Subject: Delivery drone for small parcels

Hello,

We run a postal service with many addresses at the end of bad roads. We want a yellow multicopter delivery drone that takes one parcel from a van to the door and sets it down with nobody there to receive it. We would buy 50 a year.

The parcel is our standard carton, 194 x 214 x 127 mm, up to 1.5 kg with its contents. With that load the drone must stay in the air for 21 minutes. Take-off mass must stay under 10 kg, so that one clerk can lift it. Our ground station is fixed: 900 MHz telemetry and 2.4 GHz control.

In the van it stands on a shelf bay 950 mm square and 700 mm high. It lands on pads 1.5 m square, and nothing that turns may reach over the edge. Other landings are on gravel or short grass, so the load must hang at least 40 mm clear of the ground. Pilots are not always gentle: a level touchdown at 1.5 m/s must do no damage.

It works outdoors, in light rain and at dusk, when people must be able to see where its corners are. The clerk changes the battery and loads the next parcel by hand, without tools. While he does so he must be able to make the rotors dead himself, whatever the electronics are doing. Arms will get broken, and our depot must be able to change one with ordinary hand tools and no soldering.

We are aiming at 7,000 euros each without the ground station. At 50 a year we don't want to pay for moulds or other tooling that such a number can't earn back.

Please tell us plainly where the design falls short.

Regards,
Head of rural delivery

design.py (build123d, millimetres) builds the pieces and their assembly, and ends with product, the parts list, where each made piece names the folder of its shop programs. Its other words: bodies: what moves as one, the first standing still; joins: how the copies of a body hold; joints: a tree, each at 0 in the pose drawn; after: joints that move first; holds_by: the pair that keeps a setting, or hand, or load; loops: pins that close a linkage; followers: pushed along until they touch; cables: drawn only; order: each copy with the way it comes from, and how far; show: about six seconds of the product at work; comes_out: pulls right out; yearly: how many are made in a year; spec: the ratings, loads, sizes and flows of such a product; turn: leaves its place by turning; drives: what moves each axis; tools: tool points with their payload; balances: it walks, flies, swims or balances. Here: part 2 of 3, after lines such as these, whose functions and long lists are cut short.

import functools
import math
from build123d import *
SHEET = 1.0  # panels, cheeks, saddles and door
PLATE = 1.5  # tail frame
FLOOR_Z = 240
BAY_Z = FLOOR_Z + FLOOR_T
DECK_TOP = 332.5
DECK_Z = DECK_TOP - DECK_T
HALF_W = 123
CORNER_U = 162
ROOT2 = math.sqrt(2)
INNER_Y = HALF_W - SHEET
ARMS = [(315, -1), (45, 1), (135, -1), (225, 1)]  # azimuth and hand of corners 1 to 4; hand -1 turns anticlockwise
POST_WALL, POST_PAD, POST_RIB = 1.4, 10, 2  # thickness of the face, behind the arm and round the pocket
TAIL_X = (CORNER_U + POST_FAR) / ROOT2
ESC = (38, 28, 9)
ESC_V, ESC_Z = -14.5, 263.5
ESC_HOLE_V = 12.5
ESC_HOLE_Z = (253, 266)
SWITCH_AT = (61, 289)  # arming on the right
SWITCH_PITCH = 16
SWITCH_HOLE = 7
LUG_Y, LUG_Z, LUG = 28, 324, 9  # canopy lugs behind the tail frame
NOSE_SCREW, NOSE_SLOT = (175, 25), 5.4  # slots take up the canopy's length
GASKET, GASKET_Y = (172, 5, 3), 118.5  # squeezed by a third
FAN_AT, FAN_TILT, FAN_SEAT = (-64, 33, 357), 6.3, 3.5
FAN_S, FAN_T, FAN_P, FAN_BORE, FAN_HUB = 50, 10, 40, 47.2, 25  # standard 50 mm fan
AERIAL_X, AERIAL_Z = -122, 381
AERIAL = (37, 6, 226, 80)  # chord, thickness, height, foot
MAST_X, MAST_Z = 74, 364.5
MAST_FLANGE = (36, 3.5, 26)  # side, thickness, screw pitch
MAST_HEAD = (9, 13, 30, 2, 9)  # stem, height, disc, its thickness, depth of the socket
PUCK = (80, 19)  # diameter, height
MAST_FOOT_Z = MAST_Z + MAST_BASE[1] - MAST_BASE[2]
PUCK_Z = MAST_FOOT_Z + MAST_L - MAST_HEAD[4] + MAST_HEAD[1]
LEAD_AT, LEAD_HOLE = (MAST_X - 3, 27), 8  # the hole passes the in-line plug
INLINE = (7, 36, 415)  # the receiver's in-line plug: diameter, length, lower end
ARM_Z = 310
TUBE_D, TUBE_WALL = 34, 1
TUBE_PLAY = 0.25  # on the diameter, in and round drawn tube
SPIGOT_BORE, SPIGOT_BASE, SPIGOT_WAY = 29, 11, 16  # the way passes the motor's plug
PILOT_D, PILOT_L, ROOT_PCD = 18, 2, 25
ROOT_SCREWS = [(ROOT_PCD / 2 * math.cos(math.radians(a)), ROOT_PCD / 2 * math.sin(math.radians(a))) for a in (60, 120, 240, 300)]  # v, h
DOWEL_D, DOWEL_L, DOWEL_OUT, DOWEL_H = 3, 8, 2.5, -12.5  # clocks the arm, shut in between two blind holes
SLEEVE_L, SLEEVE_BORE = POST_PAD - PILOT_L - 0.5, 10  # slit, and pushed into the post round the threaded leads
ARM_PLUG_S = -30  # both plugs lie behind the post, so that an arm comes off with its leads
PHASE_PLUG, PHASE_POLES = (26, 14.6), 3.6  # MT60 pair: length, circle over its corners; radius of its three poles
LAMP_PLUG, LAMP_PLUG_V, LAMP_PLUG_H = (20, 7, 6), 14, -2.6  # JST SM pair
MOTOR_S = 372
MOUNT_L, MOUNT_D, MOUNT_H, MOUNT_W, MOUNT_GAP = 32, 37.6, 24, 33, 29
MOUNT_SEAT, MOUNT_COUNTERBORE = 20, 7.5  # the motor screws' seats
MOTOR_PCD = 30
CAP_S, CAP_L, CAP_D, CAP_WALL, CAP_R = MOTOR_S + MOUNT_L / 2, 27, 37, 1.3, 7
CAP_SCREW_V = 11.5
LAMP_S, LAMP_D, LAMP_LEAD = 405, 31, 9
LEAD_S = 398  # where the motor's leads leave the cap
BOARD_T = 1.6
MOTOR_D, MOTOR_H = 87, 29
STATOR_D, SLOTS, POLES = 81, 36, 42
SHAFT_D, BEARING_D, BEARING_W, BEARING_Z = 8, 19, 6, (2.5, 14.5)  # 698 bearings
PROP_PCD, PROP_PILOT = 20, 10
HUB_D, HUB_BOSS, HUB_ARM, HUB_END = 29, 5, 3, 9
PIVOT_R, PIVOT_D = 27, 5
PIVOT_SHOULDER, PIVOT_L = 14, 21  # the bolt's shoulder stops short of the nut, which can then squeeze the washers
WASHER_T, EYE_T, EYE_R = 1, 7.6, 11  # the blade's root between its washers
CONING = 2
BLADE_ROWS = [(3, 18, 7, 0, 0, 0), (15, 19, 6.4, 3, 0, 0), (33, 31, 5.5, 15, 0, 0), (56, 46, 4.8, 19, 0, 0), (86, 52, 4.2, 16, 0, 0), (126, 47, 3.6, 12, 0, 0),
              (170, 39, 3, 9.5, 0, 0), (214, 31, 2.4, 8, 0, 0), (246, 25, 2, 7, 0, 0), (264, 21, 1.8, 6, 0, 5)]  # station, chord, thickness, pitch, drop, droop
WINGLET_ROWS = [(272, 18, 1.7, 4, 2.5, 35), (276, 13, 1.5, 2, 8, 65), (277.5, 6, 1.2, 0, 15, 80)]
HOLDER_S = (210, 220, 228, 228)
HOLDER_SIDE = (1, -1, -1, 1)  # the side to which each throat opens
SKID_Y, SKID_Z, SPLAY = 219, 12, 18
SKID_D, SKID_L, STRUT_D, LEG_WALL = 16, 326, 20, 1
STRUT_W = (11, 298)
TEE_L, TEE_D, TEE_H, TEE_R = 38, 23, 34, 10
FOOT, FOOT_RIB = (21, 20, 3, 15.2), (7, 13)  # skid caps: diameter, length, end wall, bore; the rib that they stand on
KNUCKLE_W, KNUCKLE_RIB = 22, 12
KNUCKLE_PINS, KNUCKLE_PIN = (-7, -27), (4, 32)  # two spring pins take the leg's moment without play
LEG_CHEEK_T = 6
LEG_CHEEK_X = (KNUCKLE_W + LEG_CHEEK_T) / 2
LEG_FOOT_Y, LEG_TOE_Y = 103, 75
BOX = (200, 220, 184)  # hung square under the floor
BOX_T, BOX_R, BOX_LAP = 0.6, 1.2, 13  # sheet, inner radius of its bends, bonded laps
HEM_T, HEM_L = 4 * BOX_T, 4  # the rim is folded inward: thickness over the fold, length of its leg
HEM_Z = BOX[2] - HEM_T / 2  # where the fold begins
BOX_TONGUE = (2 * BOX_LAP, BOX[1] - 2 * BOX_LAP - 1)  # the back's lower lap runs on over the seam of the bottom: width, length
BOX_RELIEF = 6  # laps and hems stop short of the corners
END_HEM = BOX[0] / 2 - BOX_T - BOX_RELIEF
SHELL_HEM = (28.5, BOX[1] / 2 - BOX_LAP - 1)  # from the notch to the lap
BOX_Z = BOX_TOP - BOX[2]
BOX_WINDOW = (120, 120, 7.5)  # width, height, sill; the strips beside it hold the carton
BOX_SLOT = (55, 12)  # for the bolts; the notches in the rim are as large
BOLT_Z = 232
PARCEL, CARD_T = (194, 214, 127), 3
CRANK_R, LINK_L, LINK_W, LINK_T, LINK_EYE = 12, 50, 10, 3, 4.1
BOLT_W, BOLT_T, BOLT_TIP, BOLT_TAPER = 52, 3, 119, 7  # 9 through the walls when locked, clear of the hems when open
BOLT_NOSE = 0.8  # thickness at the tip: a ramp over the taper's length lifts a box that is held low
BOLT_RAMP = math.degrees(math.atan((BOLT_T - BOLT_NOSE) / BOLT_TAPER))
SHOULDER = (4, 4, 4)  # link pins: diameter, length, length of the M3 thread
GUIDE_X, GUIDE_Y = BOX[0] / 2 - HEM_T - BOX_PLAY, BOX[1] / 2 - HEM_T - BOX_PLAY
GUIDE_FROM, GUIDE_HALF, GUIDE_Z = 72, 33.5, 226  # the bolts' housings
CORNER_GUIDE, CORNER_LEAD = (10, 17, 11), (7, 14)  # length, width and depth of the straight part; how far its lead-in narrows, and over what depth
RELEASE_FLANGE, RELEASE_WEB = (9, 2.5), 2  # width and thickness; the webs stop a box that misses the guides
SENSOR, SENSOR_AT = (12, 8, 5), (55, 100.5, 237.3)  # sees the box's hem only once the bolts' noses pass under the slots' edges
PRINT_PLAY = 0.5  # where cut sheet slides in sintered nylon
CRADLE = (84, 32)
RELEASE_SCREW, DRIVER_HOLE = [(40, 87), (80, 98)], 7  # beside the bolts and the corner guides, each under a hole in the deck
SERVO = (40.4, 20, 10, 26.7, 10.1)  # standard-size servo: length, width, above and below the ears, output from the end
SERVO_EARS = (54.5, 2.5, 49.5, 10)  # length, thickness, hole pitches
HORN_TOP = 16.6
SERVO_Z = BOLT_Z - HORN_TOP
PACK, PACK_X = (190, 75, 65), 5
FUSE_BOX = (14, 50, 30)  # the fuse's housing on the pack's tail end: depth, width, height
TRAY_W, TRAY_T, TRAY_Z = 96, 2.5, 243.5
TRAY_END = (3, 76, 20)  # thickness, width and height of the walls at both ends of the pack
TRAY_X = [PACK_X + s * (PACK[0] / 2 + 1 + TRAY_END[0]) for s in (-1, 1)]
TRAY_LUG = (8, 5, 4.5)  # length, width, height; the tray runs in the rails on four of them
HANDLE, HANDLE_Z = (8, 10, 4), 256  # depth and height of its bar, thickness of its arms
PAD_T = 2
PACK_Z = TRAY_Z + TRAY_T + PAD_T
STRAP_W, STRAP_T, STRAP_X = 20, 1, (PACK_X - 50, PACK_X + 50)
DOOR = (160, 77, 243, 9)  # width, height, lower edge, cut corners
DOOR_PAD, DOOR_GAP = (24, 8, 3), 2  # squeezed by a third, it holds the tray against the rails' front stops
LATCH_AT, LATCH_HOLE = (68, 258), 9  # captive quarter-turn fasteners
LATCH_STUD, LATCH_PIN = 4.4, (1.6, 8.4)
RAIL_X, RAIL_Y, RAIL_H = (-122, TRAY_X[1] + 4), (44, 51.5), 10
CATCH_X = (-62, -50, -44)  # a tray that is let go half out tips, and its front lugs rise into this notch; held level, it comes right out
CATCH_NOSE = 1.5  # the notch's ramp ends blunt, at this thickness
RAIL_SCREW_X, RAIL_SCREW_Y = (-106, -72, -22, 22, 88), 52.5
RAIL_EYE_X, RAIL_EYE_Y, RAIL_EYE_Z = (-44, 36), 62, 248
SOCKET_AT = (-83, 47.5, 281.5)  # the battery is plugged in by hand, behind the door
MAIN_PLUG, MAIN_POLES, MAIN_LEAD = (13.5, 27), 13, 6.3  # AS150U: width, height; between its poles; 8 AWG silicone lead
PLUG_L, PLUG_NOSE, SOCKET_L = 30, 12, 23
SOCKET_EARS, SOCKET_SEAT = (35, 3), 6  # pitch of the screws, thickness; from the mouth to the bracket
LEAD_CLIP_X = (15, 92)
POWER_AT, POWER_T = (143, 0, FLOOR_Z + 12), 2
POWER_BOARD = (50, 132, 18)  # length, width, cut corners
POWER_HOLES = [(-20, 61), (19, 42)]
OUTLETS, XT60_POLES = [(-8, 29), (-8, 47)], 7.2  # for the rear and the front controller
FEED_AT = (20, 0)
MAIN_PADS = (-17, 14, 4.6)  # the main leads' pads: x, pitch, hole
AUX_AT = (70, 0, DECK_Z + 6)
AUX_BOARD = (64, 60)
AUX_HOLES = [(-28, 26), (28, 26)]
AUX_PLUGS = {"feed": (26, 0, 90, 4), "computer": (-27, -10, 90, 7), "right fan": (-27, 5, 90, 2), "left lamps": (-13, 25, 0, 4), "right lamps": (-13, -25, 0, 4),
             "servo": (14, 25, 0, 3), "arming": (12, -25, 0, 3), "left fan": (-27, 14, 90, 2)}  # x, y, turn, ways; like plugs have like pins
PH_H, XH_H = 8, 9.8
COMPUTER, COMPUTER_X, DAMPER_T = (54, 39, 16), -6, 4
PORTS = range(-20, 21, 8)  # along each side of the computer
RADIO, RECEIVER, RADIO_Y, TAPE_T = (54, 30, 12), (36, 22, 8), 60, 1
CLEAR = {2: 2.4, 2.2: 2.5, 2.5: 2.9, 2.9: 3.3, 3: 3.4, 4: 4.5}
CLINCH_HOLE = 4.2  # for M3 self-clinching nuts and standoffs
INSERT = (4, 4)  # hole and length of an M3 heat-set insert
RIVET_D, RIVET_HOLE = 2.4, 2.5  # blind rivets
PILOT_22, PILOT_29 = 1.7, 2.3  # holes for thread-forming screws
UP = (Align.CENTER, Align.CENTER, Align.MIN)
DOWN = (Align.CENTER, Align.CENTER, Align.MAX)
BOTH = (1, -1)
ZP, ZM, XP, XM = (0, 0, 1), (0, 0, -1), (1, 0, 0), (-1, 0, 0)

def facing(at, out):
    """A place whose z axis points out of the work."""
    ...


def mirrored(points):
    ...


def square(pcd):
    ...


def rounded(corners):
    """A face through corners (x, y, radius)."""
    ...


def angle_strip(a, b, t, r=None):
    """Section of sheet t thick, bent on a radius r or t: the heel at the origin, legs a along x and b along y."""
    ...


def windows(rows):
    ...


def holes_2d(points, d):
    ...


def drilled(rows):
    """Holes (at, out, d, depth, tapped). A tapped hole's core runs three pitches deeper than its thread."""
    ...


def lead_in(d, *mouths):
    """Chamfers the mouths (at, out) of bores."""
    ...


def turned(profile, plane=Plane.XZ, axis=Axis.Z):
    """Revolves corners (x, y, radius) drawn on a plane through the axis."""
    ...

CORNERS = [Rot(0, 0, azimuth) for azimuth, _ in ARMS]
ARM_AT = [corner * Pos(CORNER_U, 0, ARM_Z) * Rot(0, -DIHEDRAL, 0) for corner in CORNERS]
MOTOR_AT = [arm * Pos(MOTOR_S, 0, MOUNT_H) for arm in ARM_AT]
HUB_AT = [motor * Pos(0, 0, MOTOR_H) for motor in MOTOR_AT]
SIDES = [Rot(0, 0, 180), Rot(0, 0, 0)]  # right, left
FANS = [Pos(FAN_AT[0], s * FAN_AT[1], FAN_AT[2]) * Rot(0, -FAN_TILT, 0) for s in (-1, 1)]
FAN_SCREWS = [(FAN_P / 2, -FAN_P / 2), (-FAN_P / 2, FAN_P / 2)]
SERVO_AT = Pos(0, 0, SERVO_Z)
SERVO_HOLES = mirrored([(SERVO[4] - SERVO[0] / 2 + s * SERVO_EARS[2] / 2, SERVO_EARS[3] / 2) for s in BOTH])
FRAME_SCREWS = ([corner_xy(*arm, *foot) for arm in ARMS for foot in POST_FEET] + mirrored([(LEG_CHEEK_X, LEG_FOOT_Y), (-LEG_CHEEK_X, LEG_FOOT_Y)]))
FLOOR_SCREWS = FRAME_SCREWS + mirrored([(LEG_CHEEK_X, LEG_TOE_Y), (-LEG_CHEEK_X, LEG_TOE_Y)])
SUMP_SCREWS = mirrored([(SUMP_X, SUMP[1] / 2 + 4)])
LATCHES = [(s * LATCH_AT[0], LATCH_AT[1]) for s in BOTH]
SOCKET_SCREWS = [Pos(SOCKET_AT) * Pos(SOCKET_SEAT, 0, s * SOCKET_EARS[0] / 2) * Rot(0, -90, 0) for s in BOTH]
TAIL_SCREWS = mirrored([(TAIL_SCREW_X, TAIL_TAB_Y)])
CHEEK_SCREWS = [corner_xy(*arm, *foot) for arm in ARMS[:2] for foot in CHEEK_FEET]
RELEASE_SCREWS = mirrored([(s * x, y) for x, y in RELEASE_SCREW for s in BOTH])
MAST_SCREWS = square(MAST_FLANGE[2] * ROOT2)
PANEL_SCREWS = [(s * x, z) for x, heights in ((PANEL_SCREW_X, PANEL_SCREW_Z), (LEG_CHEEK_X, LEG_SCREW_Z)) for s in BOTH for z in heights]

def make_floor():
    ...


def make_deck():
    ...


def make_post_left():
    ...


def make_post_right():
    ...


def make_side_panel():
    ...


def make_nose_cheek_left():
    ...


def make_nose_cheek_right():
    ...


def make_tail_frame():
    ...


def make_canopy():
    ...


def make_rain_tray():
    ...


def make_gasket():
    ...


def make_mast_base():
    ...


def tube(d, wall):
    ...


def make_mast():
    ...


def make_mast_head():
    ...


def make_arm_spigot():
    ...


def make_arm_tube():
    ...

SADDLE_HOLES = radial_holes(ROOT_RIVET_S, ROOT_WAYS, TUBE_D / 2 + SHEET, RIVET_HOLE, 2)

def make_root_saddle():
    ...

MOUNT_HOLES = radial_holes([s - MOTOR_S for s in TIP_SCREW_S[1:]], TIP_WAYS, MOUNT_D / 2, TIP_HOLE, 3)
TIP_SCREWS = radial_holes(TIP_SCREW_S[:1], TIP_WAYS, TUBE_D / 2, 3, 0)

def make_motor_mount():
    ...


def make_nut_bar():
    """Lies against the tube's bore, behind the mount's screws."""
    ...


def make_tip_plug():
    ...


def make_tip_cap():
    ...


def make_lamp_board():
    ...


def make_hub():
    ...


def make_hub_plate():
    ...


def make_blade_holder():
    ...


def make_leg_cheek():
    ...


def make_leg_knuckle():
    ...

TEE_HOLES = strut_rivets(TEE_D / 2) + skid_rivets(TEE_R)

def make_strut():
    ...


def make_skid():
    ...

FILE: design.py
def make_tee():
    top = STRUT_W[0]
    with BuildPart() as tee:
        with BuildSketch(Plane.YZ):
            Circle(TEE_R)
            add(rounded([(-TEE_R, 0, 0), (TEE_R, 0, 0), (TEE_R, 3, 0), (TEE_D / 2, top - 3, 0), (TEE_D / 2, top, 0), (-TEE_D / 2, top, 0), (-TEE_D / 2, top - 3, 0), (-TEE_R, 3, 0)]))
            Circle((SKID_D + TUBE_PLAY) / 2, mode=Mode.SUBTRACT)
        extrude(amount=TEE_L / 2, both=True)
        extrude(Plane.XY.offset(top) * tube(TEE_D, (TEE_D - STRUT_D - TUBE_PLAY) / 2), amount=TEE_H - top)
        lead_in(SKID_D + TUBE_PLAY, ((TEE_L / 2, 0, 0), XP), ((-TEE_L / 2, 0, 0), XM))
        lead_in(STRUT_D + TUBE_PLAY, ((0, 0, TEE_H), ZP))
        drilled(TEE_HOLES)
    return tee.part


# ---------------------------------------------------------------- parcel box and release
def hem():
    """Section of the folded rim: the wall's outside on x = 0, the fold beginning at y = 0."""
    with BuildSketch(mode=Mode.PRIVATE) as section:
        with Locations((HEM_T / 2, 0)):
            add(tube(HEM_T, BOX_T))
            Rectangle(HEM_T, HEM_T, align=(Align.CENTER, Align.MAX), mode=Mode.SUBTRACT)
        with Locations((HEM_T, 0)):
            Rectangle(BOX_T, HEM_L, align=Align.MAX)
    return section.sketch.face()


def make_box_shell():
    x, t, (y0, y1) = BOX[0] / 2, BOX_T, SHELL_HEM
    with BuildPart() as shell:
        with BuildSketch(Plane.XZ):
            with Locations((x, 0)):  # one wall and half the bottom: a whole U is too deep for the brake
                add(angle_strip(-x, HEM_Z, t, BOX_R))
        extrude(amount=BOX[1] / 2, both=True)
        with Locations((x, 0, BOX[2])):
            Box(4 * t, *BOX_SLOT, align=DOWN, mode=Mode.SUBTRACT)
        for s in BOTH:
            extrude(Plane((x, s * (y0 + y1) / 2, HEM_Z), XM, (0, 1, 0)) * hem(), amount=(y1 - y0) / 2, both=True)
    return shell.part


def box_end(window):
    """Drawn flat: its outside on z = 0, three laps standing up."""
    x, t, heel = BOX[0] / 2 - BOX_T, BOX_T, BOX_R + BOX_T
    with BuildPart() as end:
        with BuildSketch():
            with Locations((0, t + heel)):
                Rectangle(2 * (x - heel), HEM_Z - t - heel, align=(Align.CENTER, Align.MIN))
            with Locations((0, BOLT_Z - BOX_Z - BOX_SLOT[1] / 2)):
                RectangleRounded(*BOX_SLOT, 1, mode=Mode.SUBTRACT)
            if window:
                with Locations((0, BOX_WINDOW[2] + BOX_WINDOW[1] / 2)):
                    RectangleRounded(*BOX_WINDOW[:2], 1.5, mode=Mode.SUBTRACT)
        extrude(amount=t)
        for s in BOTH:
            extrude(Plane.XZ.shift_origin((s * x, 0, 0)).offset(-HEM_Z) * angle_strip(-s * (heel + t), BOX_LAP, t, BOX_R), amount=HEM_Z - BOX_RELIEF, dir=(0, -1, 0))
        extrude(Plane.YZ.shift_origin((0, t, 0)) * angle_strip(heel + t, BOX_LAP, t, BOX_R), amount=END_HEM, both=True)
        if not window:
            with Locations((0, t, BOX_LAP)):  # tongue, bonded to both halves of the bottom
                Box(BOX_TONGUE[0], t, BOX_TONGUE[1], align=(Align.CENTER, Align.MIN, Align.MIN))
        extrude(Plane((0, HEM_Z, 0), ZP, XM) * hem(), amount=END_HEM, both=True)
    return end.part


def make_box_front():
    return box_end(True)


def make_box_back():
    return box_end(False)


def make_release_frame():
    y0, y1, wall, play = GUIDE_FROM, GUIDE_Y, 2.5, PRINT_PLAY
    (long, wide, deep), (narrows, lead) = CORNER_GUIDE, CORNER_LEAD
    mid, bar = SERVO[4] - SERVO[0] / 2, RELEASE_SCREW[1][1]
    with BuildPart() as frame:
        for depth, less in ((0, 0), (deep, 0), (deep + lead, narrows)):  # corner guides
            with BuildSketch(Plane.XY.offset(FLOOR_Z - depth)):
                with Locations((GUIDE_X - long, y1 - wide)):
                    Rectangle(long - less, wide - less, align=Align.MIN)
        loft(ruled=True)
        for (x, y), reach in zip(RELEASE_SCREW, (RELEASE_FLANGE[0] / 2, long)):
            with Locations((0, y, FLOOR_Z)):
                Box(x + reach, *RELEASE_FLANGE, align=(Align.MIN, Align.CENTER, Align.MAX))
        with Locations((0, bar + (RELEASE_FLANGE[0] + RELEASE_WEB) / 2, FLOOR_Z)):
            Box(GUIDE_X - long + 1, RELEASE_WEB, FLOOR_Z - GUIDE_Z, align=(Align.MIN, Align.CENTER, Align.MAX))
        mirror(about=Plane.YZ)
        mirror(about=Plane.XZ)
        with Locations((0, 0, FLOOR_Z)):
            Box(2 * GUIDE_HALF, 2 * y1, FLOOR_Z - GUIDE_Z, align=DOWN)
            Box(*CRADLE, FLOOR_Z - SERVO_Z + wall, align=DOWN)  # cradle for the servo
        with Locations((0, 0, SERVO_Z)):
            Box(2 * (GUIDE_HALF - wall), 2 * y0, FLOOR_Z, align=UP, mode=Mode.SUBTRACT)
            Box(CRADLE[0] - 2 * wall, CRADLE[1] - 2 * wall, FLOOR_Z, align=UP, mode=Mode.SUBTRACT)
        with Locations(*[(x, y, FLOOR_Z) for x, y in mirrored([(s * LEG_CHEEK_X, y) for s in BOTH for y in (LEG_FOOT_Y, LEG_TOE_Y)])]):
            Box(8, 12, 2.4, align=DOWN, mode=Mode.SUBTRACT)  # for the heads of the legs' screws
        with Locations((0, 0, BOLT_Z - BOLT_T)):  # the bolts' way
            Box(BOLT_W + 2 * play, 2 * y1, BOLT_T + play, align=UP, mode=Mode.SUBTRACT)
        with Locations(*[(0, s * (y0 + y1) / 2, FLOOR_Z) for s in BOTH]):
            Box(BOLT_W - 4, y1 - y0 - 12, FLOOR_Z, align=DOWN, mode=Mode.SUBTRACT)
        with Locations(*[SERVO_AT * Pos(x, y) for x, y in SERVO_HOLES]):
            Cylinder(3.2, 8, align=DOWN)
            Hole(PILOT_29 / 2, 8)
        with Locations(SERVO_AT * Pos(mid, 0)):
            Box(SERVO[0] + 0.6, SERVO[1] + 0.6, 20, mode=Mode.SUBTRACT)
        with Locations(*[(SENSOR_AT[0], s * bar, FLOOR_Z) for s in BOTH]):  # the flanges dip under the sensors
            Box(SENSOR[0] + 2 * wall, RELEASE_FLANGE[0], SENSOR[2] + wall, align=DOWN)
        with Locations(*[(SENSOR_AT[0], s * SENSOR_AT[1], SENSOR_AT[2] + play / 2) for s in BOTH]):  # the sensors' seats, open through the web and to the floor
            Box(SENSOR[0] + play, 2 * SENSOR[1], SENSOR[2] + play, mode=Mode.SUBTRACT)
        with Locations(*[(x, y, FLOOR_Z) for x, y in RELEASE_SCREWS]):
            Cylinder(3.5, 10, align=DOWN)
            Hole(PILOT_29 / 2, 10)
    return frame.part


def make_release_bolt():
    pin = CRANK_R + LINK_L
    half = [(6, pin - 6, 5), (6, pin + 2, 2), (BOLT_W / 2, pin + 6, 3), (BOLT_W / 2, BOLT_TIP - BOLT_TAPER, 3), (BOLT_W / 2 - BOLT_TAPER + 2, BOLT_TIP, 3)]
    with BuildPart() as bolt:
        with BuildSketch():
            add(rounded(half + [(-x, y, r) for x, y, r in half[::-1]]))
            with Locations((0, (pin + GUIDE_Y) / 2 + 4)):
                RectangleRounded(BOLT_W - 14, GUIDE_Y - pin - 18, 5, mode=Mode.SUBTRACT)
            holes_2d([(0, pin)], 3)
        extrude(amount=BOLT_T)
        split(bisect_by=Plane(Pos(0, BOLT_TIP, BOLT_NOSE) * Rot(-BOLT_RAMP, 0, 0)), keep=Keep.BOTTOM)
    return bolt.part


def make_release_link():
    with BuildPart() as link:
        with BuildSketch():
            with Locations((0, LINK_L / 2)):
                SlotCenterToCenter(LINK_L, LINK_W, rotation=90)
            holes_2d([(0, 0), (0, LINK_L)], LINK_EYE)
        extrude(amount=LINK_T)
    return link.part


# ---------------------------------------------------------------- battery drawer
def make_tray():
    (x0, x1), (thick, wide, high), (deep, tall, arm) = TRAY_X, TRAY_END, HANDLE
    back = DOOR_GAP - TAIL_X
    with BuildPart() as tray:
        with BuildSketch():
            with Locations((PACK_X, 0)):
                Rectangle(x1 - x0, TRAY_W)
            with Locations(*mirrored([(x, PACK[1] / 2 + STRAP_T / 2) for x in STRAP_X])):
                SlotOverall(STRAP_W + 4, 3, mode=Mode.SUBTRACT)
            windows([(PACK_X, 0, 72, 62), (STRAP_X[0] - 27, 0, 24, 62), (STRAP_X[1] + 27, 0, 24, 62)])
        extrude(amount=TRAY_T)
        with Locations(*mirrored([(x, (TRAY_W - TRAY_LUG[1]) / 2) for x in (x0 + TRAY_LUG[0] / 2, x1 - TRAY_LUG[0] / 2)])):
            Box(*TRAY_LUG, align=UP)
        chamfer(tray.edges().filter_by(Axis.Z).group_by(Axis.X)[-1].filter_by(lambda edge: abs(edge.center().Y) > TRAY_W / 2 - 1), 2)  # leads the tray into the rails
        with Locations((x0 + thick / 2, 0), (x1 - thick / 2, 0)):
            Box(thick, wide, high, align=UP)
        with BuildSketch(Plane.XY.offset(HANDLE_Z - TRAY_Z)):  # handle, for four fingers
            add(rounded([(x0, -wide / 2, 0), (x0, wide / 2, 0), (back, wide / 2, deep), (back, -wide / 2, deep)]))
            add(rounded([(x0, arm - wide / 2, 0), (x0, wide / 2 - arm, 0), (back + deep, wide / 2 - arm, 4), (back + deep, arm - wide / 2, 4)]), mode=Mode.SUBTRACT)
        extrude(amount=tall / 2, both=True)
        fillet(tray.edges().filter_by_position(Axis.X, back - 1, x0 - 1).filter_by(lambda edge: abs(edge.center().Z - HANDLE_Z + TRAY_Z) > 1), 1.5)
    return tray.part


def make_door():
    wide, high, low, cut = DOOR
    with BuildPart() as door:
        with BuildSketch() as outline:
            with Locations((0, low + high / 2)):
                Rectangle(wide, high)
            chamfer(outline.vertices(), cut)
            holes_2d(LATCHES, LATCH_HOLE)
        extrude(amount=SHEET)
    return door.part


def socket_bracket():
    """On the left rail: a bracket for the battery's socket and two clips for its leads, all open toward the pack."""
    (x, y, z), (wide, high), top = SOCKET_AT, MAIN_PLUG, BAY_Z + RAIL_H
    seat, head, web = x + SOCKET_SEAT, z + SOCKET_EARS[0] / 2 + 4, y + wide / 2 + PRINT_PLAY
    with BuildPart(mode=Mode.PRIVATE) as bracket:
        extrude(Plane.XZ.offset(-web) * rounded([(seat - 9, BAY_Z, 0), (seat + 25, BAY_Z, 0), (seat + 8, head, 0), (seat, head, 0), (seat, top + 10, 0)]), amount=2.8, dir=(0, 1, 0))
        with Locations((seat, RAIL_Y[0], top)):
            Box(8, web - RAIL_Y[0], head - top, align=Align.MIN)
        with Locations((seat - 4, RAIL_Y[1], BAY_Z)):
            Box(24, web - RAIL_Y[1], RAIL_H, align=Align.MIN)
        with Locations(SOCKET_AT):
            Box(2 * SOCKET_L, wide + 2 * PRINT_PLAY, high + 2 * PRINT_PLAY, mode=Mode.SUBTRACT)
        with Locations(*SOCKET_SCREWS):
            Hole(PILOT_29 / 2, 8)
        for at in LEAD_CLIP_X:
            with Locations((at, y, top)):
                Box(4, MAIN_LEAD + 4, z + MAIN_POLES / 2 + 5.5 - top, align=UP)
            for s in BOTH:
                with Locations(facing((at, y, z + s * MAIN_POLES / 2), XP)):
                    Cylinder(MAIN_LEAD / 2 + 0.2, 4, mode=Mode.SUBTRACT)
                with Locations((at, y - MAIN_LEAD / 2, z + s * MAIN_POLES / 2)):
                    Box(4, MAIN_LEAD, MAIN_LEAD - 1, mode=Mode.SUBTRACT)
    return bracket.part


def battery_rail(side):
    (x0, x1), (y0, y1), (catch, flat, ramp) = RAIL_X, RAIL_Y, CATCH_X
    low, high, top = TRAY_Z, TRAY_Z + TRAY_LUG[2] + PRINT_PLAY, BAY_Z + RAIL_H
    with BuildPart() as rail:
        with Locations((x0, y0, BAY_Z)):
            Box(x1 - x0, y1 - y0, RAIL_H, align=Align.MIN)
        with Locations(*[(x, RAIL_SCREW_Y, BAY_Z) for x in RAIL_SCREW_X]):
            Cylinder(3.5, RAIL_H, align=UP)
        with BuildSketch(Plane.XZ.offset(-y0)):  # groove: flared at the mouth, notched for the catch, shut at the front
            add(rounded([(x, z, 0) for x, z in ((x0, low - 1.2), (x0 + 6, low), (TRAY_X[1], low), (TRAY_X[1], high), (ramp, high), (flat, top - CATCH_NOSE), (flat, top), (catch, top), (catch, high), (x0 + 6, high), (x0, high + 1.2))]))
        extrude(amount=y0 - TRAY_W / 2 - PRINT_PLAY, mode=Mode.SUBTRACT)
        for x in RAIL_EYE_X:  # clips for the rear controller's leads
            with Locations((x, (y1 + RAIL_EYE_Y + 6.5) / 2, BAY_Z)):
                Box(4, RAIL_EYE_Y + 6.5 - y1, 2 * (RAIL_EYE_Z - BAY_Z) - 1, align=UP)
            with Locations(facing((x, RAIL_EYE_Y, RAIL_EYE_Z), XP)):
                Cylinder(4.6, 4, mode=Mode.SUBTRACT)
            with Locations((x, RAIL_EYE_Y, RAIL_EYE_Z)):
                Box(4, 3, RAIL_H, align=UP, mode=Mode.SUBTRACT)
        if side > 0:
            add(socket_bracket())
        drilled([((x, RAIL_SCREW_Y, BAY_Z), ZM, PILOT_29, RAIL_H, False) for x in RAIL_SCREW_X])
        if side < 0:
            mirror(about=Plane.XZ, mode=Mode.REPLACE)
    return rail.part


def make_rail_left():
    return battery_rail(1)


def make_rail_right():
    return battery_rail(-1)


def foam_pad(length, width, t):
    with BuildPart() as pad:
        with BuildSketch():
            RectangleRounded(length, width, 3)
        extrude(amount=t)
    return pad.part


def make_battery_pad():
    return foam_pad(PACK[0] - 4, PACK[1] - 3, PAD_T)


def make_door_pad():
    return foam_pad(*DOOR_PAD)


def make_computer_damper():
    return foam_pad(*COMPUTER[:2], DAMPER_T)


def make_radio_pad():
    return foam_pad(*RECEIVER[:2], TAPE_T)


# ---------------------------------------------------------------- boards
def power_outline():
    length, width, cut = POWER_BOARD
    half = [(-length / 2, width / 2), (length / 2 - cut, width / 2), (length / 2, width / 2 - cut)]
    return half + [(x, -y) for x, y in half[::-1]]


def make_power_board():
    with BuildPart() as board:
        with BuildSketch():
            add(rounded([(*p, 0) for p in power_outline()]))
            holes_2d(mirrored(POWER_HOLES), 3.2)
            holes_2d([(x + s * XT60_POLES / 2, y) for x, y in mirrored(OUTLETS) for s in BOTH], 4.5)
            holes_2d(mirrored([(MAIN_PADS[0], MAIN_PADS[1] / 2)]), MAIN_PADS[2])
        extrude(amount=POWER_T)
    return board.part


def make_supply_board():
    with BuildPart() as board:
        with BuildSketch():
            Rectangle(*AUX_BOARD)
            holes_2d(mirrored(AUX_HOLES), 3.2)
        extrude(amount=BOARD_T)
    return board.part


# ---------------------------------------------------------------- bought units
def make_motor_base():
    with BuildPart() as base:
        turned([(0, 0), (24, 0), (36, 3.5), (36, 5.5), (20, 5.5), (20, 6.5), (12, 6.5), (12, 12.5), (27, 12.5), (27, 15), (12, 15), (12, 21), (0, 21)])
        with BuildSketch(Plane.XY.offset(-1)):
            with PolarLocations(27.5, 8, 22.5):
                RectangleRounded(11, 14, 3)  # cooling openings
        extrude(amount=7, mode=Mode.SUBTRACT)
        Cylinder(BEARING_D / 2 - 1.2, 21, align=UP, mode=Mode.SUBTRACT)
        Cylinder(BEARING_D / 2, BEARING_Z[0] + BEARING_W, align=UP, mode=Mode.SUBTRACT)
        with Locations((0, 0, BEARING_Z[1])):
            Cylinder(BEARING_D / 2, 2 * BEARING_W, align=UP, mode=Mode.SUBTRACT)
        with Locations(*square(MOTOR_PCD)):
            Cylinder(2, 7, align=UP, mode=Mode.SUBTRACT)
        with Locations((LEAD_S - MOTOR_S, 0, -1)):
            Box(5, 10.5, 5, align=UP)  # boot of the three leads
    return base.part


def make_motor_stator():
    with BuildPart() as stator:
        with BuildSketch(Plane.XY.offset(9.5)):
            Circle(STATOR_D / 2)
            Circle(STATOR_D / 2 - 1, mode=Mode.SUBTRACT)
            with PolarLocations(STATOR_D / 2, SLOTS, 180 / SLOTS):
                Rectangle(4, 1.6, mode=Mode.SUBTRACT)
            Circle(30)
            Circle(27, mode=Mode.SUBTRACT)
        extrude(amount=8)
        with Locations((0, 0, 13.5)), PolarLocations(34.7, SLOTS):
            Box(10, 4.6, 14)  # a coil on each tooth
    return stator.part


def make_motor_bell():
    r = MOTOR_D / 2
    with BuildPart() as bell:
        turned([(r - 1.1, 7), (r, 7), (r, 22.5, 2), (16, 26.5), (15, MOTOR_H), (PROP_PILOT / 2 - 0.02, MOTOR_H), (PROP_PILOT / 2 - 0.02, MOTOR_H + 2.5), (PROP_PILOT / 2 - 0.5, MOTOR_H + 3), (0, MOTOR_H + 3),
                (0, 0.8), (5.5, 0.8), (5.5, BEARING_Z[0]), (SHAFT_D / 2 - 0.02, BEARING_Z[0]), (SHAFT_D / 2 - 0.02, BEARING_Z[1] + BEARING_W), (5.5, BEARING_Z[1] + BEARING_W), (5.5, 22), (15, 22), (16, 24.3), (r - 1.1, 21.2)])
        with BuildSketch(Plane.XY.offset(17.8)):  # windows over the coils, between six spokes
            Circle(r + 1)
            Circle(20, mode=Mode.SUBTRACT)
            with PolarLocations(r * 0.7, 6):
                Rectangle(r, 7, mode=Mode.SUBTRACT)
        extrude(amount=2.7, mode=Mode.SUBTRACT)
        with BuildSketch(Plane.XY.offset(20.5)):
            Circle(r - 5)
            Circle(20, mode=Mode.SUBTRACT)
            with PolarLocations(r * 0.7, 6):
                Rectangle(r, 7, mode=Mode.SUBTRACT)
        extrude(amount=8, mode=Mode.SUBTRACT)
        with Locations((0, 0, 13)), PolarLocations(r - 1.8, POLES):
            Box(1.7, 4.8, 9)  # magnets
        with Locations(*[(x, y, MOTOR_H) for x, y in square(PROP_PCD)]):
            Hole(1.5, 8)
    return bell.part


def make_motor_bearing():
    with BuildPart() as bearing:
        inner, outer = SHAFT_D / 2, BEARING_D / 2
        turned([(inner, 0), (inner + 1.7, 0), (inner + 1.7, 0.4), (outer - 1.5, 0.4), (outer - 1.5, 0), (outer, 0), (outer, BEARING_W), (outer - 1.5, BEARING_W),
                (outer - 1.5, BEARING_W - 0.4), (inner + 1.7, BEARING_W - 0.4), (inner + 1.7, BEARING_W), (inner, BEARING_W)])
    return bearing.part


def aerofoil(station, chord, thick, pitch, drop, droop):
    """A cambered section, its leading edge toward +y and raised by the pitch."""
    blunt = max(0.0, 1 - pitch / 12) if station < 30 else 0.0  # the root is oval
    def point(k, side):
        c = (1 - math.cos(math.pi * k / 8)) / 2
        half = (1 - blunt) * (2.6 * math.sqrt(c) * (1 - c) * 0.5 + 0.07 * c) + blunt * (math.sqrt(c * (1 - c)) + 0.07 * c)
        return (0.45 - c) * chord, (1 - blunt) * 0.14 * chord * (c * (1 - c) - 0.2) + side * half * thick
    points = [point(k, 1) for k in range(8, 0, -1)] + [point(k, -1) for k in range(9)]
    place = Pos(station, 0, max(station - 15, 0) * math.tan(math.radians(CONING)) - drop) * Rot(0, droop, 0) * Rot(pitch, 0, 0)
    points = [(place * Pos(0, y, z)).position for y, z in points]
    return Face(Wire([Edge.make_spline(points, parameters=list(range(len(points)))), Edge.make_line(points[-1], points[0])]))


def blade(hand):
    with BuildPart() as part:
        loft([aerofoil(*row) for row in BLADE_ROWS])
        loft([aerofoil(*row) for row in BLADE_ROWS[-1:] + WINGLET_ROWS])
        turned([(0, -EYE_T / 2), (EYE_R, -EYE_T / 2, 2), (EYE_R, EYE_T / 2, 2), (0, EYE_T / 2)])
        Cylinder(PIVOT_D / 2 + 0.025, 2 * EYE_T, mode=Mode.SUBTRACT)
        if hand > 0:
            mirror(about=Plane.XZ, mode=Mode.REPLACE)
    return part.part


def make_blade_ccw():
    return blade(-1)


def make_blade_cw():
    return blade(1)


ESC_HOLES = [(s * ESC_HOLE_V, z - ESC_Z) for s in BOTH for z in ESC_HOLE_Z]


def make_speed_controller():
    with BuildPart() as esc:
        with BuildSketch():
            RectangleRounded(*ESC[:2], 3.5)
        extrude(amount=-ESC[2])
        with Locations((0, 0, -ESC[2])), GridLocations(4, 1, 5, 1):
            Box(2, ESC[1], 2, mode=Mode.SUBTRACT)  # fins
        with Locations(*ESC_HOLES):
            Hole(1.25, 6)
    return esc.part


def make_skid_cap():
    d, length, end, bore = FOOT
    with BuildPart() as cap:
        a, b = FOOT_RIB
        turned([(0, 0), (d / 2, 0, 2.5), (d / 2, a), (SKID_Z, a + 0.5, 1), (SKID_Z, b - 0.5, 1), (d / 2, b), (d / 2, length, 1), (bore / 2, length), (bore / 2, end), (0, end)])
    return cap.part


def make_toggle_screw():
    with BuildPart() as screw:
        turned([(0, -7), (2, -7), (2.5, -6.5), (2.5, 0), (5, 0), (5, 3), (8, 4, 1), (8, 11, 3), (0, 11)])
        with Locations(Pos(0, 0, 9) * Rot(0, -50, 0)):
            Cylinder(2, 15, align=UP)
            with Locations((0, 0, 16)):
                Sphere(3.2)
    return screw.part


def make_aerial():
    chord, thick, high, foot = AERIAL
    with BuildPart() as aerial:
        turned([(0, -11), (5, -11), (5, 0), (foot / 2, 0), (foot / 2, 2, 0.8), (0, 6)])
        for z, grow in ((3, 9), (9, 2.5), (17, 0)):
            with BuildSketch(Plane.XY.offset(z)):
                SlotOverall(chord + grow, thick + grow)
        loft(ruled=True)
        with BuildSketch(Plane.XY.offset(17)):
            SlotOverall(chord, thick)
        extrude(amount=high - 17)
    return aerial.part


def make_puck():
    d, high = PUCK
    with BuildPart() as puck:
        turned([(0, 0), (d / 2, 0, 3), (d / 2, high - 4, 6), (d / 4, high, 40), (0, high)])
    return puck.part


def make_inline_plug():
    with BuildPart() as plug:
        d, length, _ = INLINE
        turned([(0, 0), (2, 0), (d / 2, 6), (d / 2, length - 6), (2, length), (0, length)])
    return plug.part


def make_phase_plug():
    """MT60 plug in its socket, along x."""
    length, across = PHASE_PLUG
    with BuildPart() as pair:
        with BuildSketch(Plane.YZ) as section:
            RegularPolygon(PHASE_POLES + 2 * (across / 2 - PHASE_POLES), 3, rotation=90)
            fillet(section.vertices(), across / 2 - PHASE_POLES)
        extrude(amount=length)
    return pair.part


def make_lamp_plug():
    """JST SM plug in its socket, along x."""
    length, wide, high = LAMP_PLUG
    with BuildPart() as pair:
        Box(*LAMP_PLUG, align=(Align.MIN, Align.CENTER, Align.CENTER))
        chamfer(pair.edges().filter_by(Axis.X).group_by(Axis.Z)[-1], high / 4)
        with BuildSketch(Plane.YZ.offset(length / 2)):
            Rectangle(wide, high)
            Rectangle(wide - 2, high - 2, mode=Mode.SUBTRACT)
        extrude(amount=0.4, mode=Mode.SUBTRACT)
    return pair.part


def make_grommet(hole, bore, panel):
    r, lip = hole / 2, 1.5
    with BuildPart() as grommet:
        turned([(bore / 2, lip), (r + lip, lip, 0.6), (r + lip, 0), (r, 0), (r, -panel), (r + lip, -panel), (r + lip, -panel - lip, 0.6), (bore / 2, -panel - lip)])
    return grommet.part


def make_fan_frame():
    with BuildPart() as frame:
        with BuildSketch():
            RectangleRounded(FAN_S, FAN_S, 4)
            Circle(FAN_BORE / 2, mode=Mode.SUBTRACT)
            holes_2d(square(FAN_P * ROOT2), 4.3)
        extrude(amount=FAN_T)
        Cylinder(FAN_HUB / 2, 2, align=UP)
        with Locations((0, 0, 1)), PolarLocations((FAN_HUB + FAN_BORE) / 4, 3):
            Box((FAN_BORE - FAN_HUB) / 2 + 1.5, 3.8, 2)
    return frame.part


def make_fan_rotor():
    low, high = 2.4, FAN_T - 0.5
    with BuildPart() as rotor:
        turned([(0, low), (FAN_HUB / 2, low), (FAN_HUB / 2, high, 1), (0, high)])
        with Locations((0, 0, (low + high) / 2)), PolarLocations(FAN_BORE / 2 - 7.6, 7):
            Box(12.4, 10, 0.8, rotation=(32, 0, 0))
    return rotor.part


def make_servo_case():
    length, wide, up, down, axis = SERVO
    with BuildPart() as case:
        with Locations((axis - length / 2, 0, -down)):
            Box(length, wide, up + down, align=UP)
        fillet(case.edges().filter_by(Axis.Z), 1)
        with BuildSketch():
            with Locations((axis - length / 2, 0)):
                RectangleRounded(SERVO_EARS[0], wide, 1.6)
            holes_2d(SERVO_HOLES, 3.4)
        extrude(amount=SERVO_EARS[1])
        with Locations((0, 0, up)):
            Cylinder(6.5, 1.6, align=UP)
        with Locations((0, 0, up + 1.6)):
            Hole(3.05, 4)
    return case.part


def make_servo_horn():
    with BuildPart() as horn:
        with Locations((0, 0, SERVO[2] - 2.4)):
            Cylinder(2.95, 6, align=UP)  # 25-tooth output
        with Locations((0, 0, HORN_TOP)):
            Cylinder(4.5, 4.5, align=DOWN)
            Cylinder(2.7, 1.5, align=UP)
        with BuildSketch(Plane.XY.offset(HORN_TOP)):
            SlotCenterToCenter(2 * CRANK_R, 8, rotation=90)
            holes_2d(mirrored([(0, CRANK_R)]), 3)
        extrude(amount=-SHOULDER[2])
    return horn.part


def make_battery():
    with BuildPart() as pack:
        Box(*PACK, align=UP)
        fillet(pack.edges(), 3)
        with Locations((-PACK[0] / 2, 0, SOCKET_AT[2] - PACK_Z)):  # the fuse's housing, which the leads leave
            Box(*FUSE_BOX, align=(Align.MAX, Align.CENTER, Align.CENTER))
    return pack.part


def make_strap():
    wide, high = PACK[1], PACK[2] + PAD_T + TRAY_T
    with BuildPart() as strap:
        with BuildSketch(Plane.YZ):
            with Locations((0, high / 2)):
                RectangleRounded(wide + 2 * STRAP_T, high + 2 * STRAP_T, STRAP_T + 0.5)
                RectangleRounded(wide, high, 0.5, mode=Mode.SUBTRACT)
        extrude(amount=STRAP_W / 2, both=True)
    return strap.part


def plug_nose(play):
    """The keyed section of the AS150U."""
    y, z = MAIN_PLUG[0] / 2 - 1.5 + play, MAIN_PLUG[1] / 2 - 1.5 + play
    return rounded([(-y, -z, 1), (y, -z, 1), (y, z, 4), (-y, z, 4)])

def make_battery_plug():
    """AS150U plug on the pack's leads; its shoulder lies on x = 0."""
    wide, high = MAIN_PLUG
    with BuildPart() as plug:
        with BuildSketch(Plane.YZ):
            RectangleRounded(wide, high, 4)
        extrude(amount=-PLUG_L)
        with Locations(*[(x, 0, s * high / 2) for x in (-24, -20, -16) for s in BOTH]):
            Box(2, wide, 1.6, mode=Mode.SUBTRACT)  # grip
        extrude(Plane.YZ * plug_nose(0), amount=PLUG_NOSE, dir=XP)
        chamfer(plug.edges().group_by(Axis.X)[-1], 0.6)
    return plug.part


def make_battery_socket():
    """AS150U panel socket; its mouth lies on x = 0."""
    (wide, high), (pitch, thick) = MAIN_PLUG, SOCKET_EARS
    with BuildPart() as socket:
        with BuildSketch(Plane.YZ):
            RectangleRounded(wide, high, 2)
        extrude(amount=SOCKET_L)
        with BuildSketch(Plane.YZ.offset(SOCKET_SEAT)):
            RectangleRounded(wide, pitch + 8, 3)
            holes_2d(mirrored([(0, pitch / 2)]), CLEAR[2.9])
        extrude(amount=-thick)
        extrude(Plane.YZ * plug_nose(0.1), amount=PLUG_NOSE + 0.5, dir=XP, mode=Mode.SUBTRACT)
    return socket.part


def make_motor_outlet():
    """XT60 board socket with its keyed plug: minus at the bevelled end, plus at the square end, toward +x."""
    with BuildPart() as outlet:
        with BuildSketch():
            add(rounded([(7.8, -4.1, 0.5), (-5.2, -4.1, 0), (-7.8, -1.5, 0), (-7.8, 1.5, 0), (-5.2, 4.1, 0), (7.8, 4.1, 0.5)]))
        extrude(amount=24)
        with Locations((0, 0, 8)):
            Box(20, 10, 0.4, mode=Mode.SUBTRACT)
            Box(12, 6, 0.4)
    return outlet.part


def signal_plug(ways):
    """JST PH header with its keyed plug."""
    with BuildPart() as plug:
        Box(2 * ways + 1.9, 4.5, PH_H - 2, align=UP)
        Box(2 * ways + 0.6, 3.6, PH_H, align=UP)
    return plug.part


def make_plug_2():
    return signal_plug(2)


def make_plug_3():
    return signal_plug(3)


def make_plug_4():
    return signal_plug(4)


def make_plug_7():
    return signal_plug(7)


def power_plug(ways):
    """JST XH header with its keyed plug."""
    with BuildPart() as plug:
        Box(2.5 * ways + 2.4, 5.75, 7, align=UP)
        Box(2.5 * ways + 0.7, 4.2, XH_H, align=UP)
    return plug.part


def make_servo_plug():
    return power_plug(3)


def make_feed_plug():
    return power_plug(4)


def module(size, ports):
    """A cased module; ports are sockets (x, y, turn, width) with their plugs in."""
    with BuildPart() as case:
        Box(*size, align=UP)
        fillet(case.edges().filter_by(Axis.Z), 3)
        chamfer(case.edges().group_by(Axis.Z)[-1], 0.8)
        for x, y, turn, wide in ports:
            with Locations(Pos(x, y, size[2] / 2) * Rot(0, 0, turn)):
                Box(4, wide, 4)
    return case.part


def make_computer():
    x, y = COMPUTER[0] / 2, COMPUTER[1] / 2
    return module(COMPUTER, [(x, -10, 0, 12), (x, 9, 0, 11)] + [(a, s * y, 90, 6.5) for a in PORTS for s in BOTH])


def make_radio():
    return module(RADIO, [(-RADIO[0] / 2, 6, 0, 6), (0, -RADIO[1] / 2, 90, 10)])


def make_receiver():
    return module(RECEIVER, [(0, RECEIVER[1] / 2, 90, 8)])


def make_box_sensor():
    with BuildPart() as sensor:
        Box(*SENSOR)
        with Locations(*[facing((s * 2.5, SENSOR[1] / 2, 0), (0, 1, 0)) for s in BOTH]):
            Hole(1.5, 0.5)  # lamp and eye
    return sensor.part


def make_push_button():
    with BuildPart() as switch:
        with BuildSketch():
            SlotOverall(SWITCH_PITCH + 7, 10)
            holes_2d([(SWITCH_PITCH / 2, 0), (-SWITCH_PITCH / 2, 0)], 2.5)
        extrude(amount=-5.5)
        Box(10, 10, 11, align=DOWN)
        turned([(0, 0), (SWITCH_HOLE / 2 - 0.2, 0), (SWITCH_HOLE / 2 - 0.2, 3, 1), (0, 3)])
    return switch.part


def make_parcel():
    with BuildPart() as parcel:
        Box(*PARCEL, align=UP)
        fillet(parcel.edges(), 2)
        with Locations((0, 0, CARD_T)):
            Box(*[size - 2 * CARD_T for size in PARCEL], align=UP, mode=Mode.SUBTRACT)
        with BuildSketch(Plane.XZ.offset(PARCEL[1] / 2)):  # the seam of its tuck-in flap
            with Locations((0, PARCEL[2] / 2 - 1)):
                RectangleRounded(PARCEL[0] - 34, PARCEL[2] - 20, 5)
                RectangleRounded(PARCEL[0] - 37, PARCEL[2] - 23, 3.5, mode=Mode.SUBTRACT)
        extrude(amount=-1.5, mode=Mode.SUBTRACT)
    return parcel.part


# ---------------------------------------------------------------- fasteners
def socket_screw(d, length, head, key, key_top, key_depth):
    """head: corners of the head's section, from the shank outward."""
    tip = 0.12 * d
    with BuildPart() as screw:
        turned([(0, -length), (d / 2 - tip, -length), (d / 2, tip - length), *head, (0, key_top)])
        with BuildSketch(Plane.XY.offset(key_top)):
            RegularPolygon(key / 2, 6, major_radius=False)
        extrude(amount=-key_depth, mode=Mode.SUBTRACT)
    return screw.part


@functools.cache
def make_cap_screw(d, length):
    r, key = {3: (2.75, 2.5), 4: (3.5, 3)}[d]
    return socket_screw(d, length, [(d / 2, 0), (r, 0), (r, 0.9 * d), (0.9 * r, d)], key, d, 0.55 * d)


@functools.cache
def make_button_screw(d, length):
    r, high, key = {2.5: (2.35, 1.4, 1.5), 3: (2.85, 1.65, 2)}[d]
    return socket_screw(d, length, [(d / 2, 0), (r, 0), (r, 0.15 * high), (0.75 * r, 0.72 * high), (0.42 * r, high)], key, high, 0.6 * high)


@functools.cache
def make_countersunk_screw(length):
    return socket_screw(3, length, [(1.5, -1.86), (3.36, 0)], 2, 0, 1.1)


@functools.cache
def make_tapping_screw(d, length):
    r, high = 0.95 * d, 0.83 * d
    with BuildPart() as screw:
        turned([(0, -length), (0.1 * d, -length), (d / 2, 0.8 * d - length), (d / 2, 0), (r, 0), (r, 0.55 * high), (0.65 * r, high), (0, high)])
        with Locations((0, 0, high)), PolarLocations(0, 2, angular_range=180):
            Box(r, 0.22 * d, high, mode=Mode.SUBTRACT)
    return screw.part


def make_pivot_bolt():
    return socket_screw(4, PIVOT_L, [(2, -PIVOT_SHOULDER), (PIVOT_D / 2 - 0.015, -PIVOT_SHOULDER), (PIVOT_D / 2 - 0.015, 0), (4.5, 0), (4.5, 2.4), (3.9, 3)], 3, 3, 2)


def make_link_pin():
    d, length, thread = SHOULDER
    return socket_screw(3, thread, [(1.5, 0), (d / 2, 0), (d / 2, length), (3.5, length), (3.5, length + 2.5)], 2, length + 2.5, 1.5)


def make_latch_ferrule():
    return sleeve([(LATCH_STUD / 2 + 0.05, -SHEET), (LATCH_HOLE / 2, -SHEET), (LATCH_HOLE / 2, 0), (5.5, 0), (5.5, 5), (LATCH_STUD / 2 + 0.05, 5)])


def make_latch_stud():
    """Its cross pin bears behind the tail frame; spring and detent are inside the ferrule."""
    r, (pin, reach) = LATCH_STUD / 2, LATCH_PIN
    grip = SHEET + PLATE
    with BuildPart() as stud:
        turned([(0, -grip - 4), (r - 0.8, -grip - 4), (r, -grip - 2.5), (r, 5), (6, 5), (6, 8), (0, 8)])
        with Locations((0, 0, 6.5)), PolarLocations(6, 18):
            Box(0.6, 0.6, 3, rotation=(0, 0, 45), mode=Mode.SUBTRACT)
        with Locations((0, 0, -grip - pin / 2)):
            Cylinder(pin / 2, reach, rotation=(0, 90, 0))
    return stud.part


@functools.cache
def make_nut(d):
    flats, high, crown = {3: (5.5, 2.4, 4), 4: (7, 3.2, 5), 10: (16, 5, 5)}[d]
    with BuildPart() as nut:
        with BuildSketch():
            RegularPolygon(flats / 2, 6, major_radius=False)
        extrude(amount=high)
        Cylinder(0.46 * flats, crown, align=UP)
        Cylinder(d / 2, crown, align=UP, mode=Mode.SUBTRACT)
    return nut.part


def sleeve(profile):
    with BuildPart() as part:
        turned(profile)
    return part.part


def make_blade_washer():
    return sleeve([(2.65, 0), (5, 0), (5, WASHER_T), (2.65, WASHER_T)])


def make_clinch_nut():
    return sleeve([(1.5, -0.9), (CLINCH_HOLE / 2, -0.9), (CLINCH_HOLE / 2, 0), (3.15, 0), (3.15, 1.5), (1.5, 1.5)])


def make_standoff(length):
    return sleeve([(1.5, 0), (CLINCH_HOLE / 2, 0), (CLINCH_HOLE / 2, length), (1.5, length)])


def make_dowel():
    r = DOWEL_D / 2
    return sleeve([(0, 0), (r - 0.2, 0), (r, 0.5), (r, DOWEL_L - 0.5), (r - 0.2, DOWEL_L), (0, DOWEL_L)])


def make_spring_pin():
    d, length = KNUCKLE_PIN
    with BuildPart() as pin:
        turned([(0.3 * d, -length / 2), (0.4 * d, -length / 2), (d / 2, 0.75 - length / 2), (d / 2, length / 2 - 0.75), (0.4 * d, length / 2), (0.3 * d, length / 2)])
        Box(0.5, d, length, align=(Align.CENTER, Align.MAX, Align.CENTER), mode=Mode.SUBTRACT)
    return pin.part


def make_cable_sleeve():
    r = PILOT_D / 2
    with BuildPart() as bush:
        turned([(SLEEVE_BORE / 2, 0, 1), (r, 0), (r, SLEEVE_L - 0.6), (r - 0.6, SLEEVE_L), (SLEEVE_BORE / 2, SLEEVE_L, 1)])
        Box(r, 0.2, SLEEVE_L, align=(Align.MIN, Align.CENTER, Align.MIN), mode=Mode.SUBTRACT)
    return bush.part


def make_insert():
    return sleeve([(1.5, -INSERT[1]), (INSERT[0] / 2, -INSERT[1]), (INSERT[0] / 2, 0), (1.5, 0)])


def make_rivet(grip):
    r = RIVET_D / 2
    return sleeve([(0, 0.4), (0.7, 0.4), (0.7, 0.9), (2.5, 0.35), (2.5, 0), (r, 0), (r, -grip - 0.25), (1.7, -grip - 0.9), (1.3, -grip - 2.4), (0, -grip - 2.4)])


# ---------------------------------------------------------------- assembly
PANEL_AT = [Pos(0, -INNER_Y, 0) * Rot(90, 0, 0), Pos(0, HALF_W, 0) * Rot(90, 0, 0)]
BOX_END_AT = [side * Pos(0, BOX[1] / 2, BOX_Z) * Rot(90, 0, 0) for side in SIDES]
ESC_AT = [corner * Pos(CORNER_U - POST_WALL, hand * ESC_V, ESC_Z) * Plane.YZ.location for corner, (_, hand) in zip(CORNERS, ARMS)]
HOLDER_AT = [arm * Pos(s, 0, 0) * Plane(origin=(0, 0, 0), x_dir=(0, side, 0), z_dir=(side, 0, 0)).location for arm, s, side in zip(ARM_AT, HOLDER_S, HOLDER_SIDE)]
LAMP_AT = [arm * Pos(LAMP_S, 0, 0) * Plane.YZ.location for arm in ARM_AT]
BLADE_Z = HUB_BOSS + HUB_ARM + WASHER_T + EYE_T / 2
LINK_PINS = [side * Pos(0, y, BOLT_Z) for side in SIDES for y in (CRANK_R, CRANK_R + LINK_L)]
SENSOR_PLACES = [Pos(SENSOR_AT[0], s * SENSOR_AT[1], SENSOR_AT[2]) * Rot(0, 0, 90 - 90 * s) for s in BOTH]
OUTLET_AT = [Pos(POWER_AT) * Pos(x, s * y, POWER_T) for (x, y), s in zip([OUTLETS[1], OUTLETS[1], OUTLETS[0], OUTLETS[0]], (-1, 1, 1, -1))]
FEED_PLUG = Pos(POWER_AT) * Pos(*FEED_AT, POWER_T) * Rot(0, 0, 90)
AUX_PLUG_AT = {name: Pos(AUX_AT) * Pos(x, y, BOARD_T) * Rot(0, 0, turn) for name, (x, y, turn, _) in AUX_PLUGS.items()}
FAN_PLUGS = ("right fan", "left fan")
RADIO_AT = [Pos(COMPUTER_X, s * RADIO_Y, DECK_TOP) for s in BOTH]
BUTTON_AT = [Pos(SWITCH_AT[0], s * INNER_Y, SWITCH_AT[1]) * Rot(-90 * s, 0, 0) for s in (-1, 1)]  # arming, release
LATCH_PLACES = [Plane((-TAIL_X - SHEET, y, z), ZP, XM).location for y, z in LATCHES]
PLUG_AT = [arm * Pos(ARM_PLUG_S, 0, 0) * Rot(0, 0, 180) for arm in ARM_AT]
KNUCKLE_FACE = KNUCKLE_W / 2 + LEG_CHEEK_T
NUTS_CHEEK = [Pos(x, y, BAY_Z + SHEET) for x, y in CHEEK_SCREWS]
NUTS_TAIL = [Pos(x, y, BAY_Z + PLATE) for x, y in TAIL_SCREWS] + [facing((x, y, DECK_Z - PLATE), ZM) for x, y in TAIL_SCREWS]


def heads(holes):
    return [facing(at, out) for at, out, *_ in holes]


if __name__ == "__main__":
    m25x6, m3x6, m3x8 = make_button_screw(2.5, 6), make_button_screw(3, 6), make_button_screw(3, 8)
    tap22, tap29, clinch = make_tapping_screw(2.2, 9.5), make_tapping_screw(2.9, 9.5), make_clinch_nut()
    post_left, post_right, spigot, arm_tube, saddle, mount = make_post_left(), make_post_right(), make_arm_spigot(), make_arm_tube(), make_root_saddle(), make_motor_mount()
    plug, cap, lamp, esc, holder = make_tip_plug(), make_tip_cap(), make_lamp_board(), make_speed_controller(), make_blade_holder()
    base, stator, bell, bearing = make_motor_base(), make_motor_stator(), make_motor_bell(), make_motor_bearing()
    hub, hub_plate, ccw, cw, washer, pivot = make_hub(), make_hub_plate(), make_blade_ccw(), make_blade_cw(), make_blade_washer(), make_pivot_bolt()
    leg_cheek, knuckle, strut, skid, tee, foot, toggle = make_leg_cheek(), make_leg_knuckle(), make_strut(), make_skid(), make_tee(), make_skid_cap(), make_toggle_screw()
    bolt, link, link_pin, gasket, strap = make_release_bolt(), make_release_link(), make_link_pin(), make_gasket(), make_strap()
    panel, nut_bar, ferrule, stud, spring_pin = make_side_panel(), make_nut_bar(), make_latch_ferrule(), make_latch_stud(), make_spring_pin()
    fan_frame, fan_rotor, outlet, plug_4, radio_pad, insert = make_fan_frame(), make_fan_rotor(), make_motor_outlet(), make_plug_4(), make_radio_pad(), make_insert()
    feed_plug, plug_2 = make_feed_plug(), make_plug_2()
    tall, short, rivet = make_standoff(POWER_AT[2] - FLOOR_Z), make_standoff(AUX_AT[2] - DECK_Z), make_rivet(TEE_R - SKID_D / 2 + LEG_WALL)
    assembly = Compound(children=[
        Pos(0, 0, FLOOR_Z) * make_floor(),  # Floor-1
        Pos(0, 0, DECK_Z) * make_deck(),  # Deck-1
        *[corner * post_right for corner in CORNERS[0::2]],  # Corner post right
        *[corner * post_left for corner in CORNERS[1::2]],  # Corner post left
        *[place * panel for place in PANEL_AT],  # Side panel
        CORNERS[0] * make_nose_cheek_right(),  # Nose cheek right-1
        CORNERS[1] * make_nose_cheek_left(),  # Nose cheek left-1
        Pos(0, 0, 0) * make_tail_frame(),  # Tail frame-1
        *[facing((x, y, FLOOR_Z), ZM) * m3x8 for x, y in FLOOR_SCREWS],  # Frame screw with thread lock
        *[Pos(x, y, DECK_TOP) * m3x8 for x, y in FRAME_SCREWS],  # Frame screw with thread lock
        *[facing((x, y, FLOOR_Z), ZM) * m3x6 for x, y in TAIL_SCREWS + CHEEK_SCREWS],  # Sheet screw with thread lock
        *[Pos(x, y, DECK_TOP) * m3x6 for x, y in TAIL_SCREWS],  # Sheet screw with thread lock
        *[place * clinch for place in NUTS_CHEEK + NUTS_TAIL],  # Clinch nut
        *[facing((x, s * HALF_W, z), (0, s, 0)) * m25x6 for s in (-1, 1) for x, z in PANEL_SCREWS],  # Panel screw with thread lock
        Pos(0, 0, 0) * make_canopy(),  # Canopy-1
        *[Pos(0, s * GASKET_Y, DECK_TOP) * gasket for s in (-1, 1)],  # Canopy gasket
        *[facing((PLATE - TAIL_X, s * LUG_Y, LUG_Z), XM) * insert for s in BOTH],  # Canopy insert
        *[facing((x, y, BAY_Z), ZM) * insert for x, y in mirrored([NOSE_SCREW])],  # Canopy insert
        *[facing((-TAIL_X, s * LUG_Y, LUG_Z), XM) * m3x6 for s in BOTH],  # Canopy screw with thread lock
        *[facing((x, y, FLOOR_Z), ZM) * m3x6 for x, y in mirrored([NOSE_SCREW])],  # Canopy screw with thread lock
        *[fan * Pos(0, 0, -FAN_SEAT - FAN_T) * fan_frame for fan in FANS],  # Fan frame
        *[fan * Pos(0, 0, -FAN_SEAT - FAN_T) * fan_rotor for fan in FANS],  # Fan impeller
        *[fan * Pos(x, y, -0.8) * make_countersunk_screw(20) for fan in FANS for x, y in FAN_SCREWS],  # Fan screw
        *[fan * facing((x, y, -FAN_SEAT - FAN_T), ZM) * make_nut(3) for fan in FANS for x, y in FAN_SCREWS],  # Fan nut
        Pos(0, 0, 0) * make_rain_tray(),  # Rain tray-1
        *[Pos(x, y, DECK_TOP) * make_tapping_screw(2.2, 6.5) for x, y in SUMP_SCREWS],  # Tray screw
        Pos(AERIAL_X, 0, AERIAL_Z) * make_aerial(),  # Radio aerial-1
        facing((AERIAL_X, 0, AERIAL_Z - 3), ZM) * make_nut(10),  # Aerial nut with thread lock-1
        Pos(MAST_X, 0, MAST_Z) * make_mast_base(),  # Mast base-1
        *[Pos(MAST_X + x, y, MAST_Z + MAST_FLANGE[1]) * tap22 for x, y in MAST_SCREWS],  # Mast screw
        Pos(MAST_X, 0, MAST_FOOT_Z) * make_mast(),  # Mast-1
        Pos(MAST_X, 0, PUCK_Z - MAST_HEAD[1]) * make_mast_head(),  # Mast head-1
        Pos(MAST_X, 0, PUCK_Z) * make_puck(),  # Satellite receiver-1
        Pos(*LEAD_AT, MAST_Z - 0.5) * make_grommet(LEAD_HOLE, 3, 1.5),  # Grommet-1
        Pos(*LEAD_AT, INLINE[2]) * make_inline_plug(),  # In-line plug-1
        *[arm * spigot for arm in ARM_AT],  # Arm spigot
        *[corner * facing((CORNER_U - DOWEL_OUT, 0, ARM_Z + DOWEL_H), XP) * make_dowel() for corner in CORNERS],  # Arm dowel
        *[corner * facing((CORNER_U - POST_PAD, 0, ARM_Z), XP) * make_cable_sleeve() for corner in CORNERS],  # Cable sleeve
        *[corner * facing((CORNER_U - POST_PAD, v, ARM_Z + h), XM) * make_cap_screw(4, 16) for corner in CORNERS for v, h in ROOT_SCREWS],  # Spigot screw with thread lock
        *[arm * arm_tube for arm in ARM_AT],  # Arm tube
        *[arm * saddle for arm in ARM_AT],  # Root saddle
        *[arm * place * make_rivet(TUBE_D / 2 + SHEET - SPIGOT_BORE / 2) for arm in ARM_AT for place in heads(SADDLE_HOLES)],  # Saddle rivet
        *[arm * Pos(MOTOR_S, 0, 0) * mount for arm in ARM_AT],  # Motor mount
        *[arm * plug for arm in ARM_AT],  # Tip plug
        *[arm * Rot(turn, 0, 0) * nut_bar for arm in ARM_AT for turn in (0, 180)],  # Nut bar
        *[arm * place * m3x6 for arm in ARM_AT for place in heads(TIP_SCREWS)],  # Tip screw with thread lock
        *[arm * Pos(MOTOR_S, 0, 0) * place * m3x8 for arm in ARM_AT for place in heads(MOUNT_HOLES)],  # Mount screw with thread lock
        *[place * make_phase_plug() for place in PLUG_AT],  # Phase plug
        *[place * Pos(0, -hand * LAMP_PLUG_V, LAMP_PLUG_H) * make_lamp_plug() for place, (_, hand) in zip(PLUG_AT, ARMS)],  # Lamp plug
        *[place * lamp for place in LAMP_AT],  # Lamp board
        *[arm * cap for arm in ARM_AT],  # Tip cap
        *[arm * facing((CAP_S + CAP_L - 2, s * CAP_SCREW_V, 0), XP) * make_tapping_screw(2.2, 16) for arm in ARM_AT for s in BOTH],  # Cap screw
        *[motor * base for motor in MOTOR_AT],  # Motor base
        *[motor * stator for motor in MOTOR_AT],  # Motor stator
        *[motor * Pos(0, 0, z) * bearing for motor in MOTOR_AT for z in BEARING_Z],  # Motor bearing
        *[motor * bell for motor in MOTOR_AT],  # Motor bell
        *[motor * facing((x, y, MOUNT_SEAT - MOUNT_H), ZM) * make_cap_screw(4, 10) for motor in MOTOR_AT for x, y in square(MOTOR_PCD)],  # Motor screw with thread lock
        *[place * hub for place in HUB_AT],  # Propeller hub
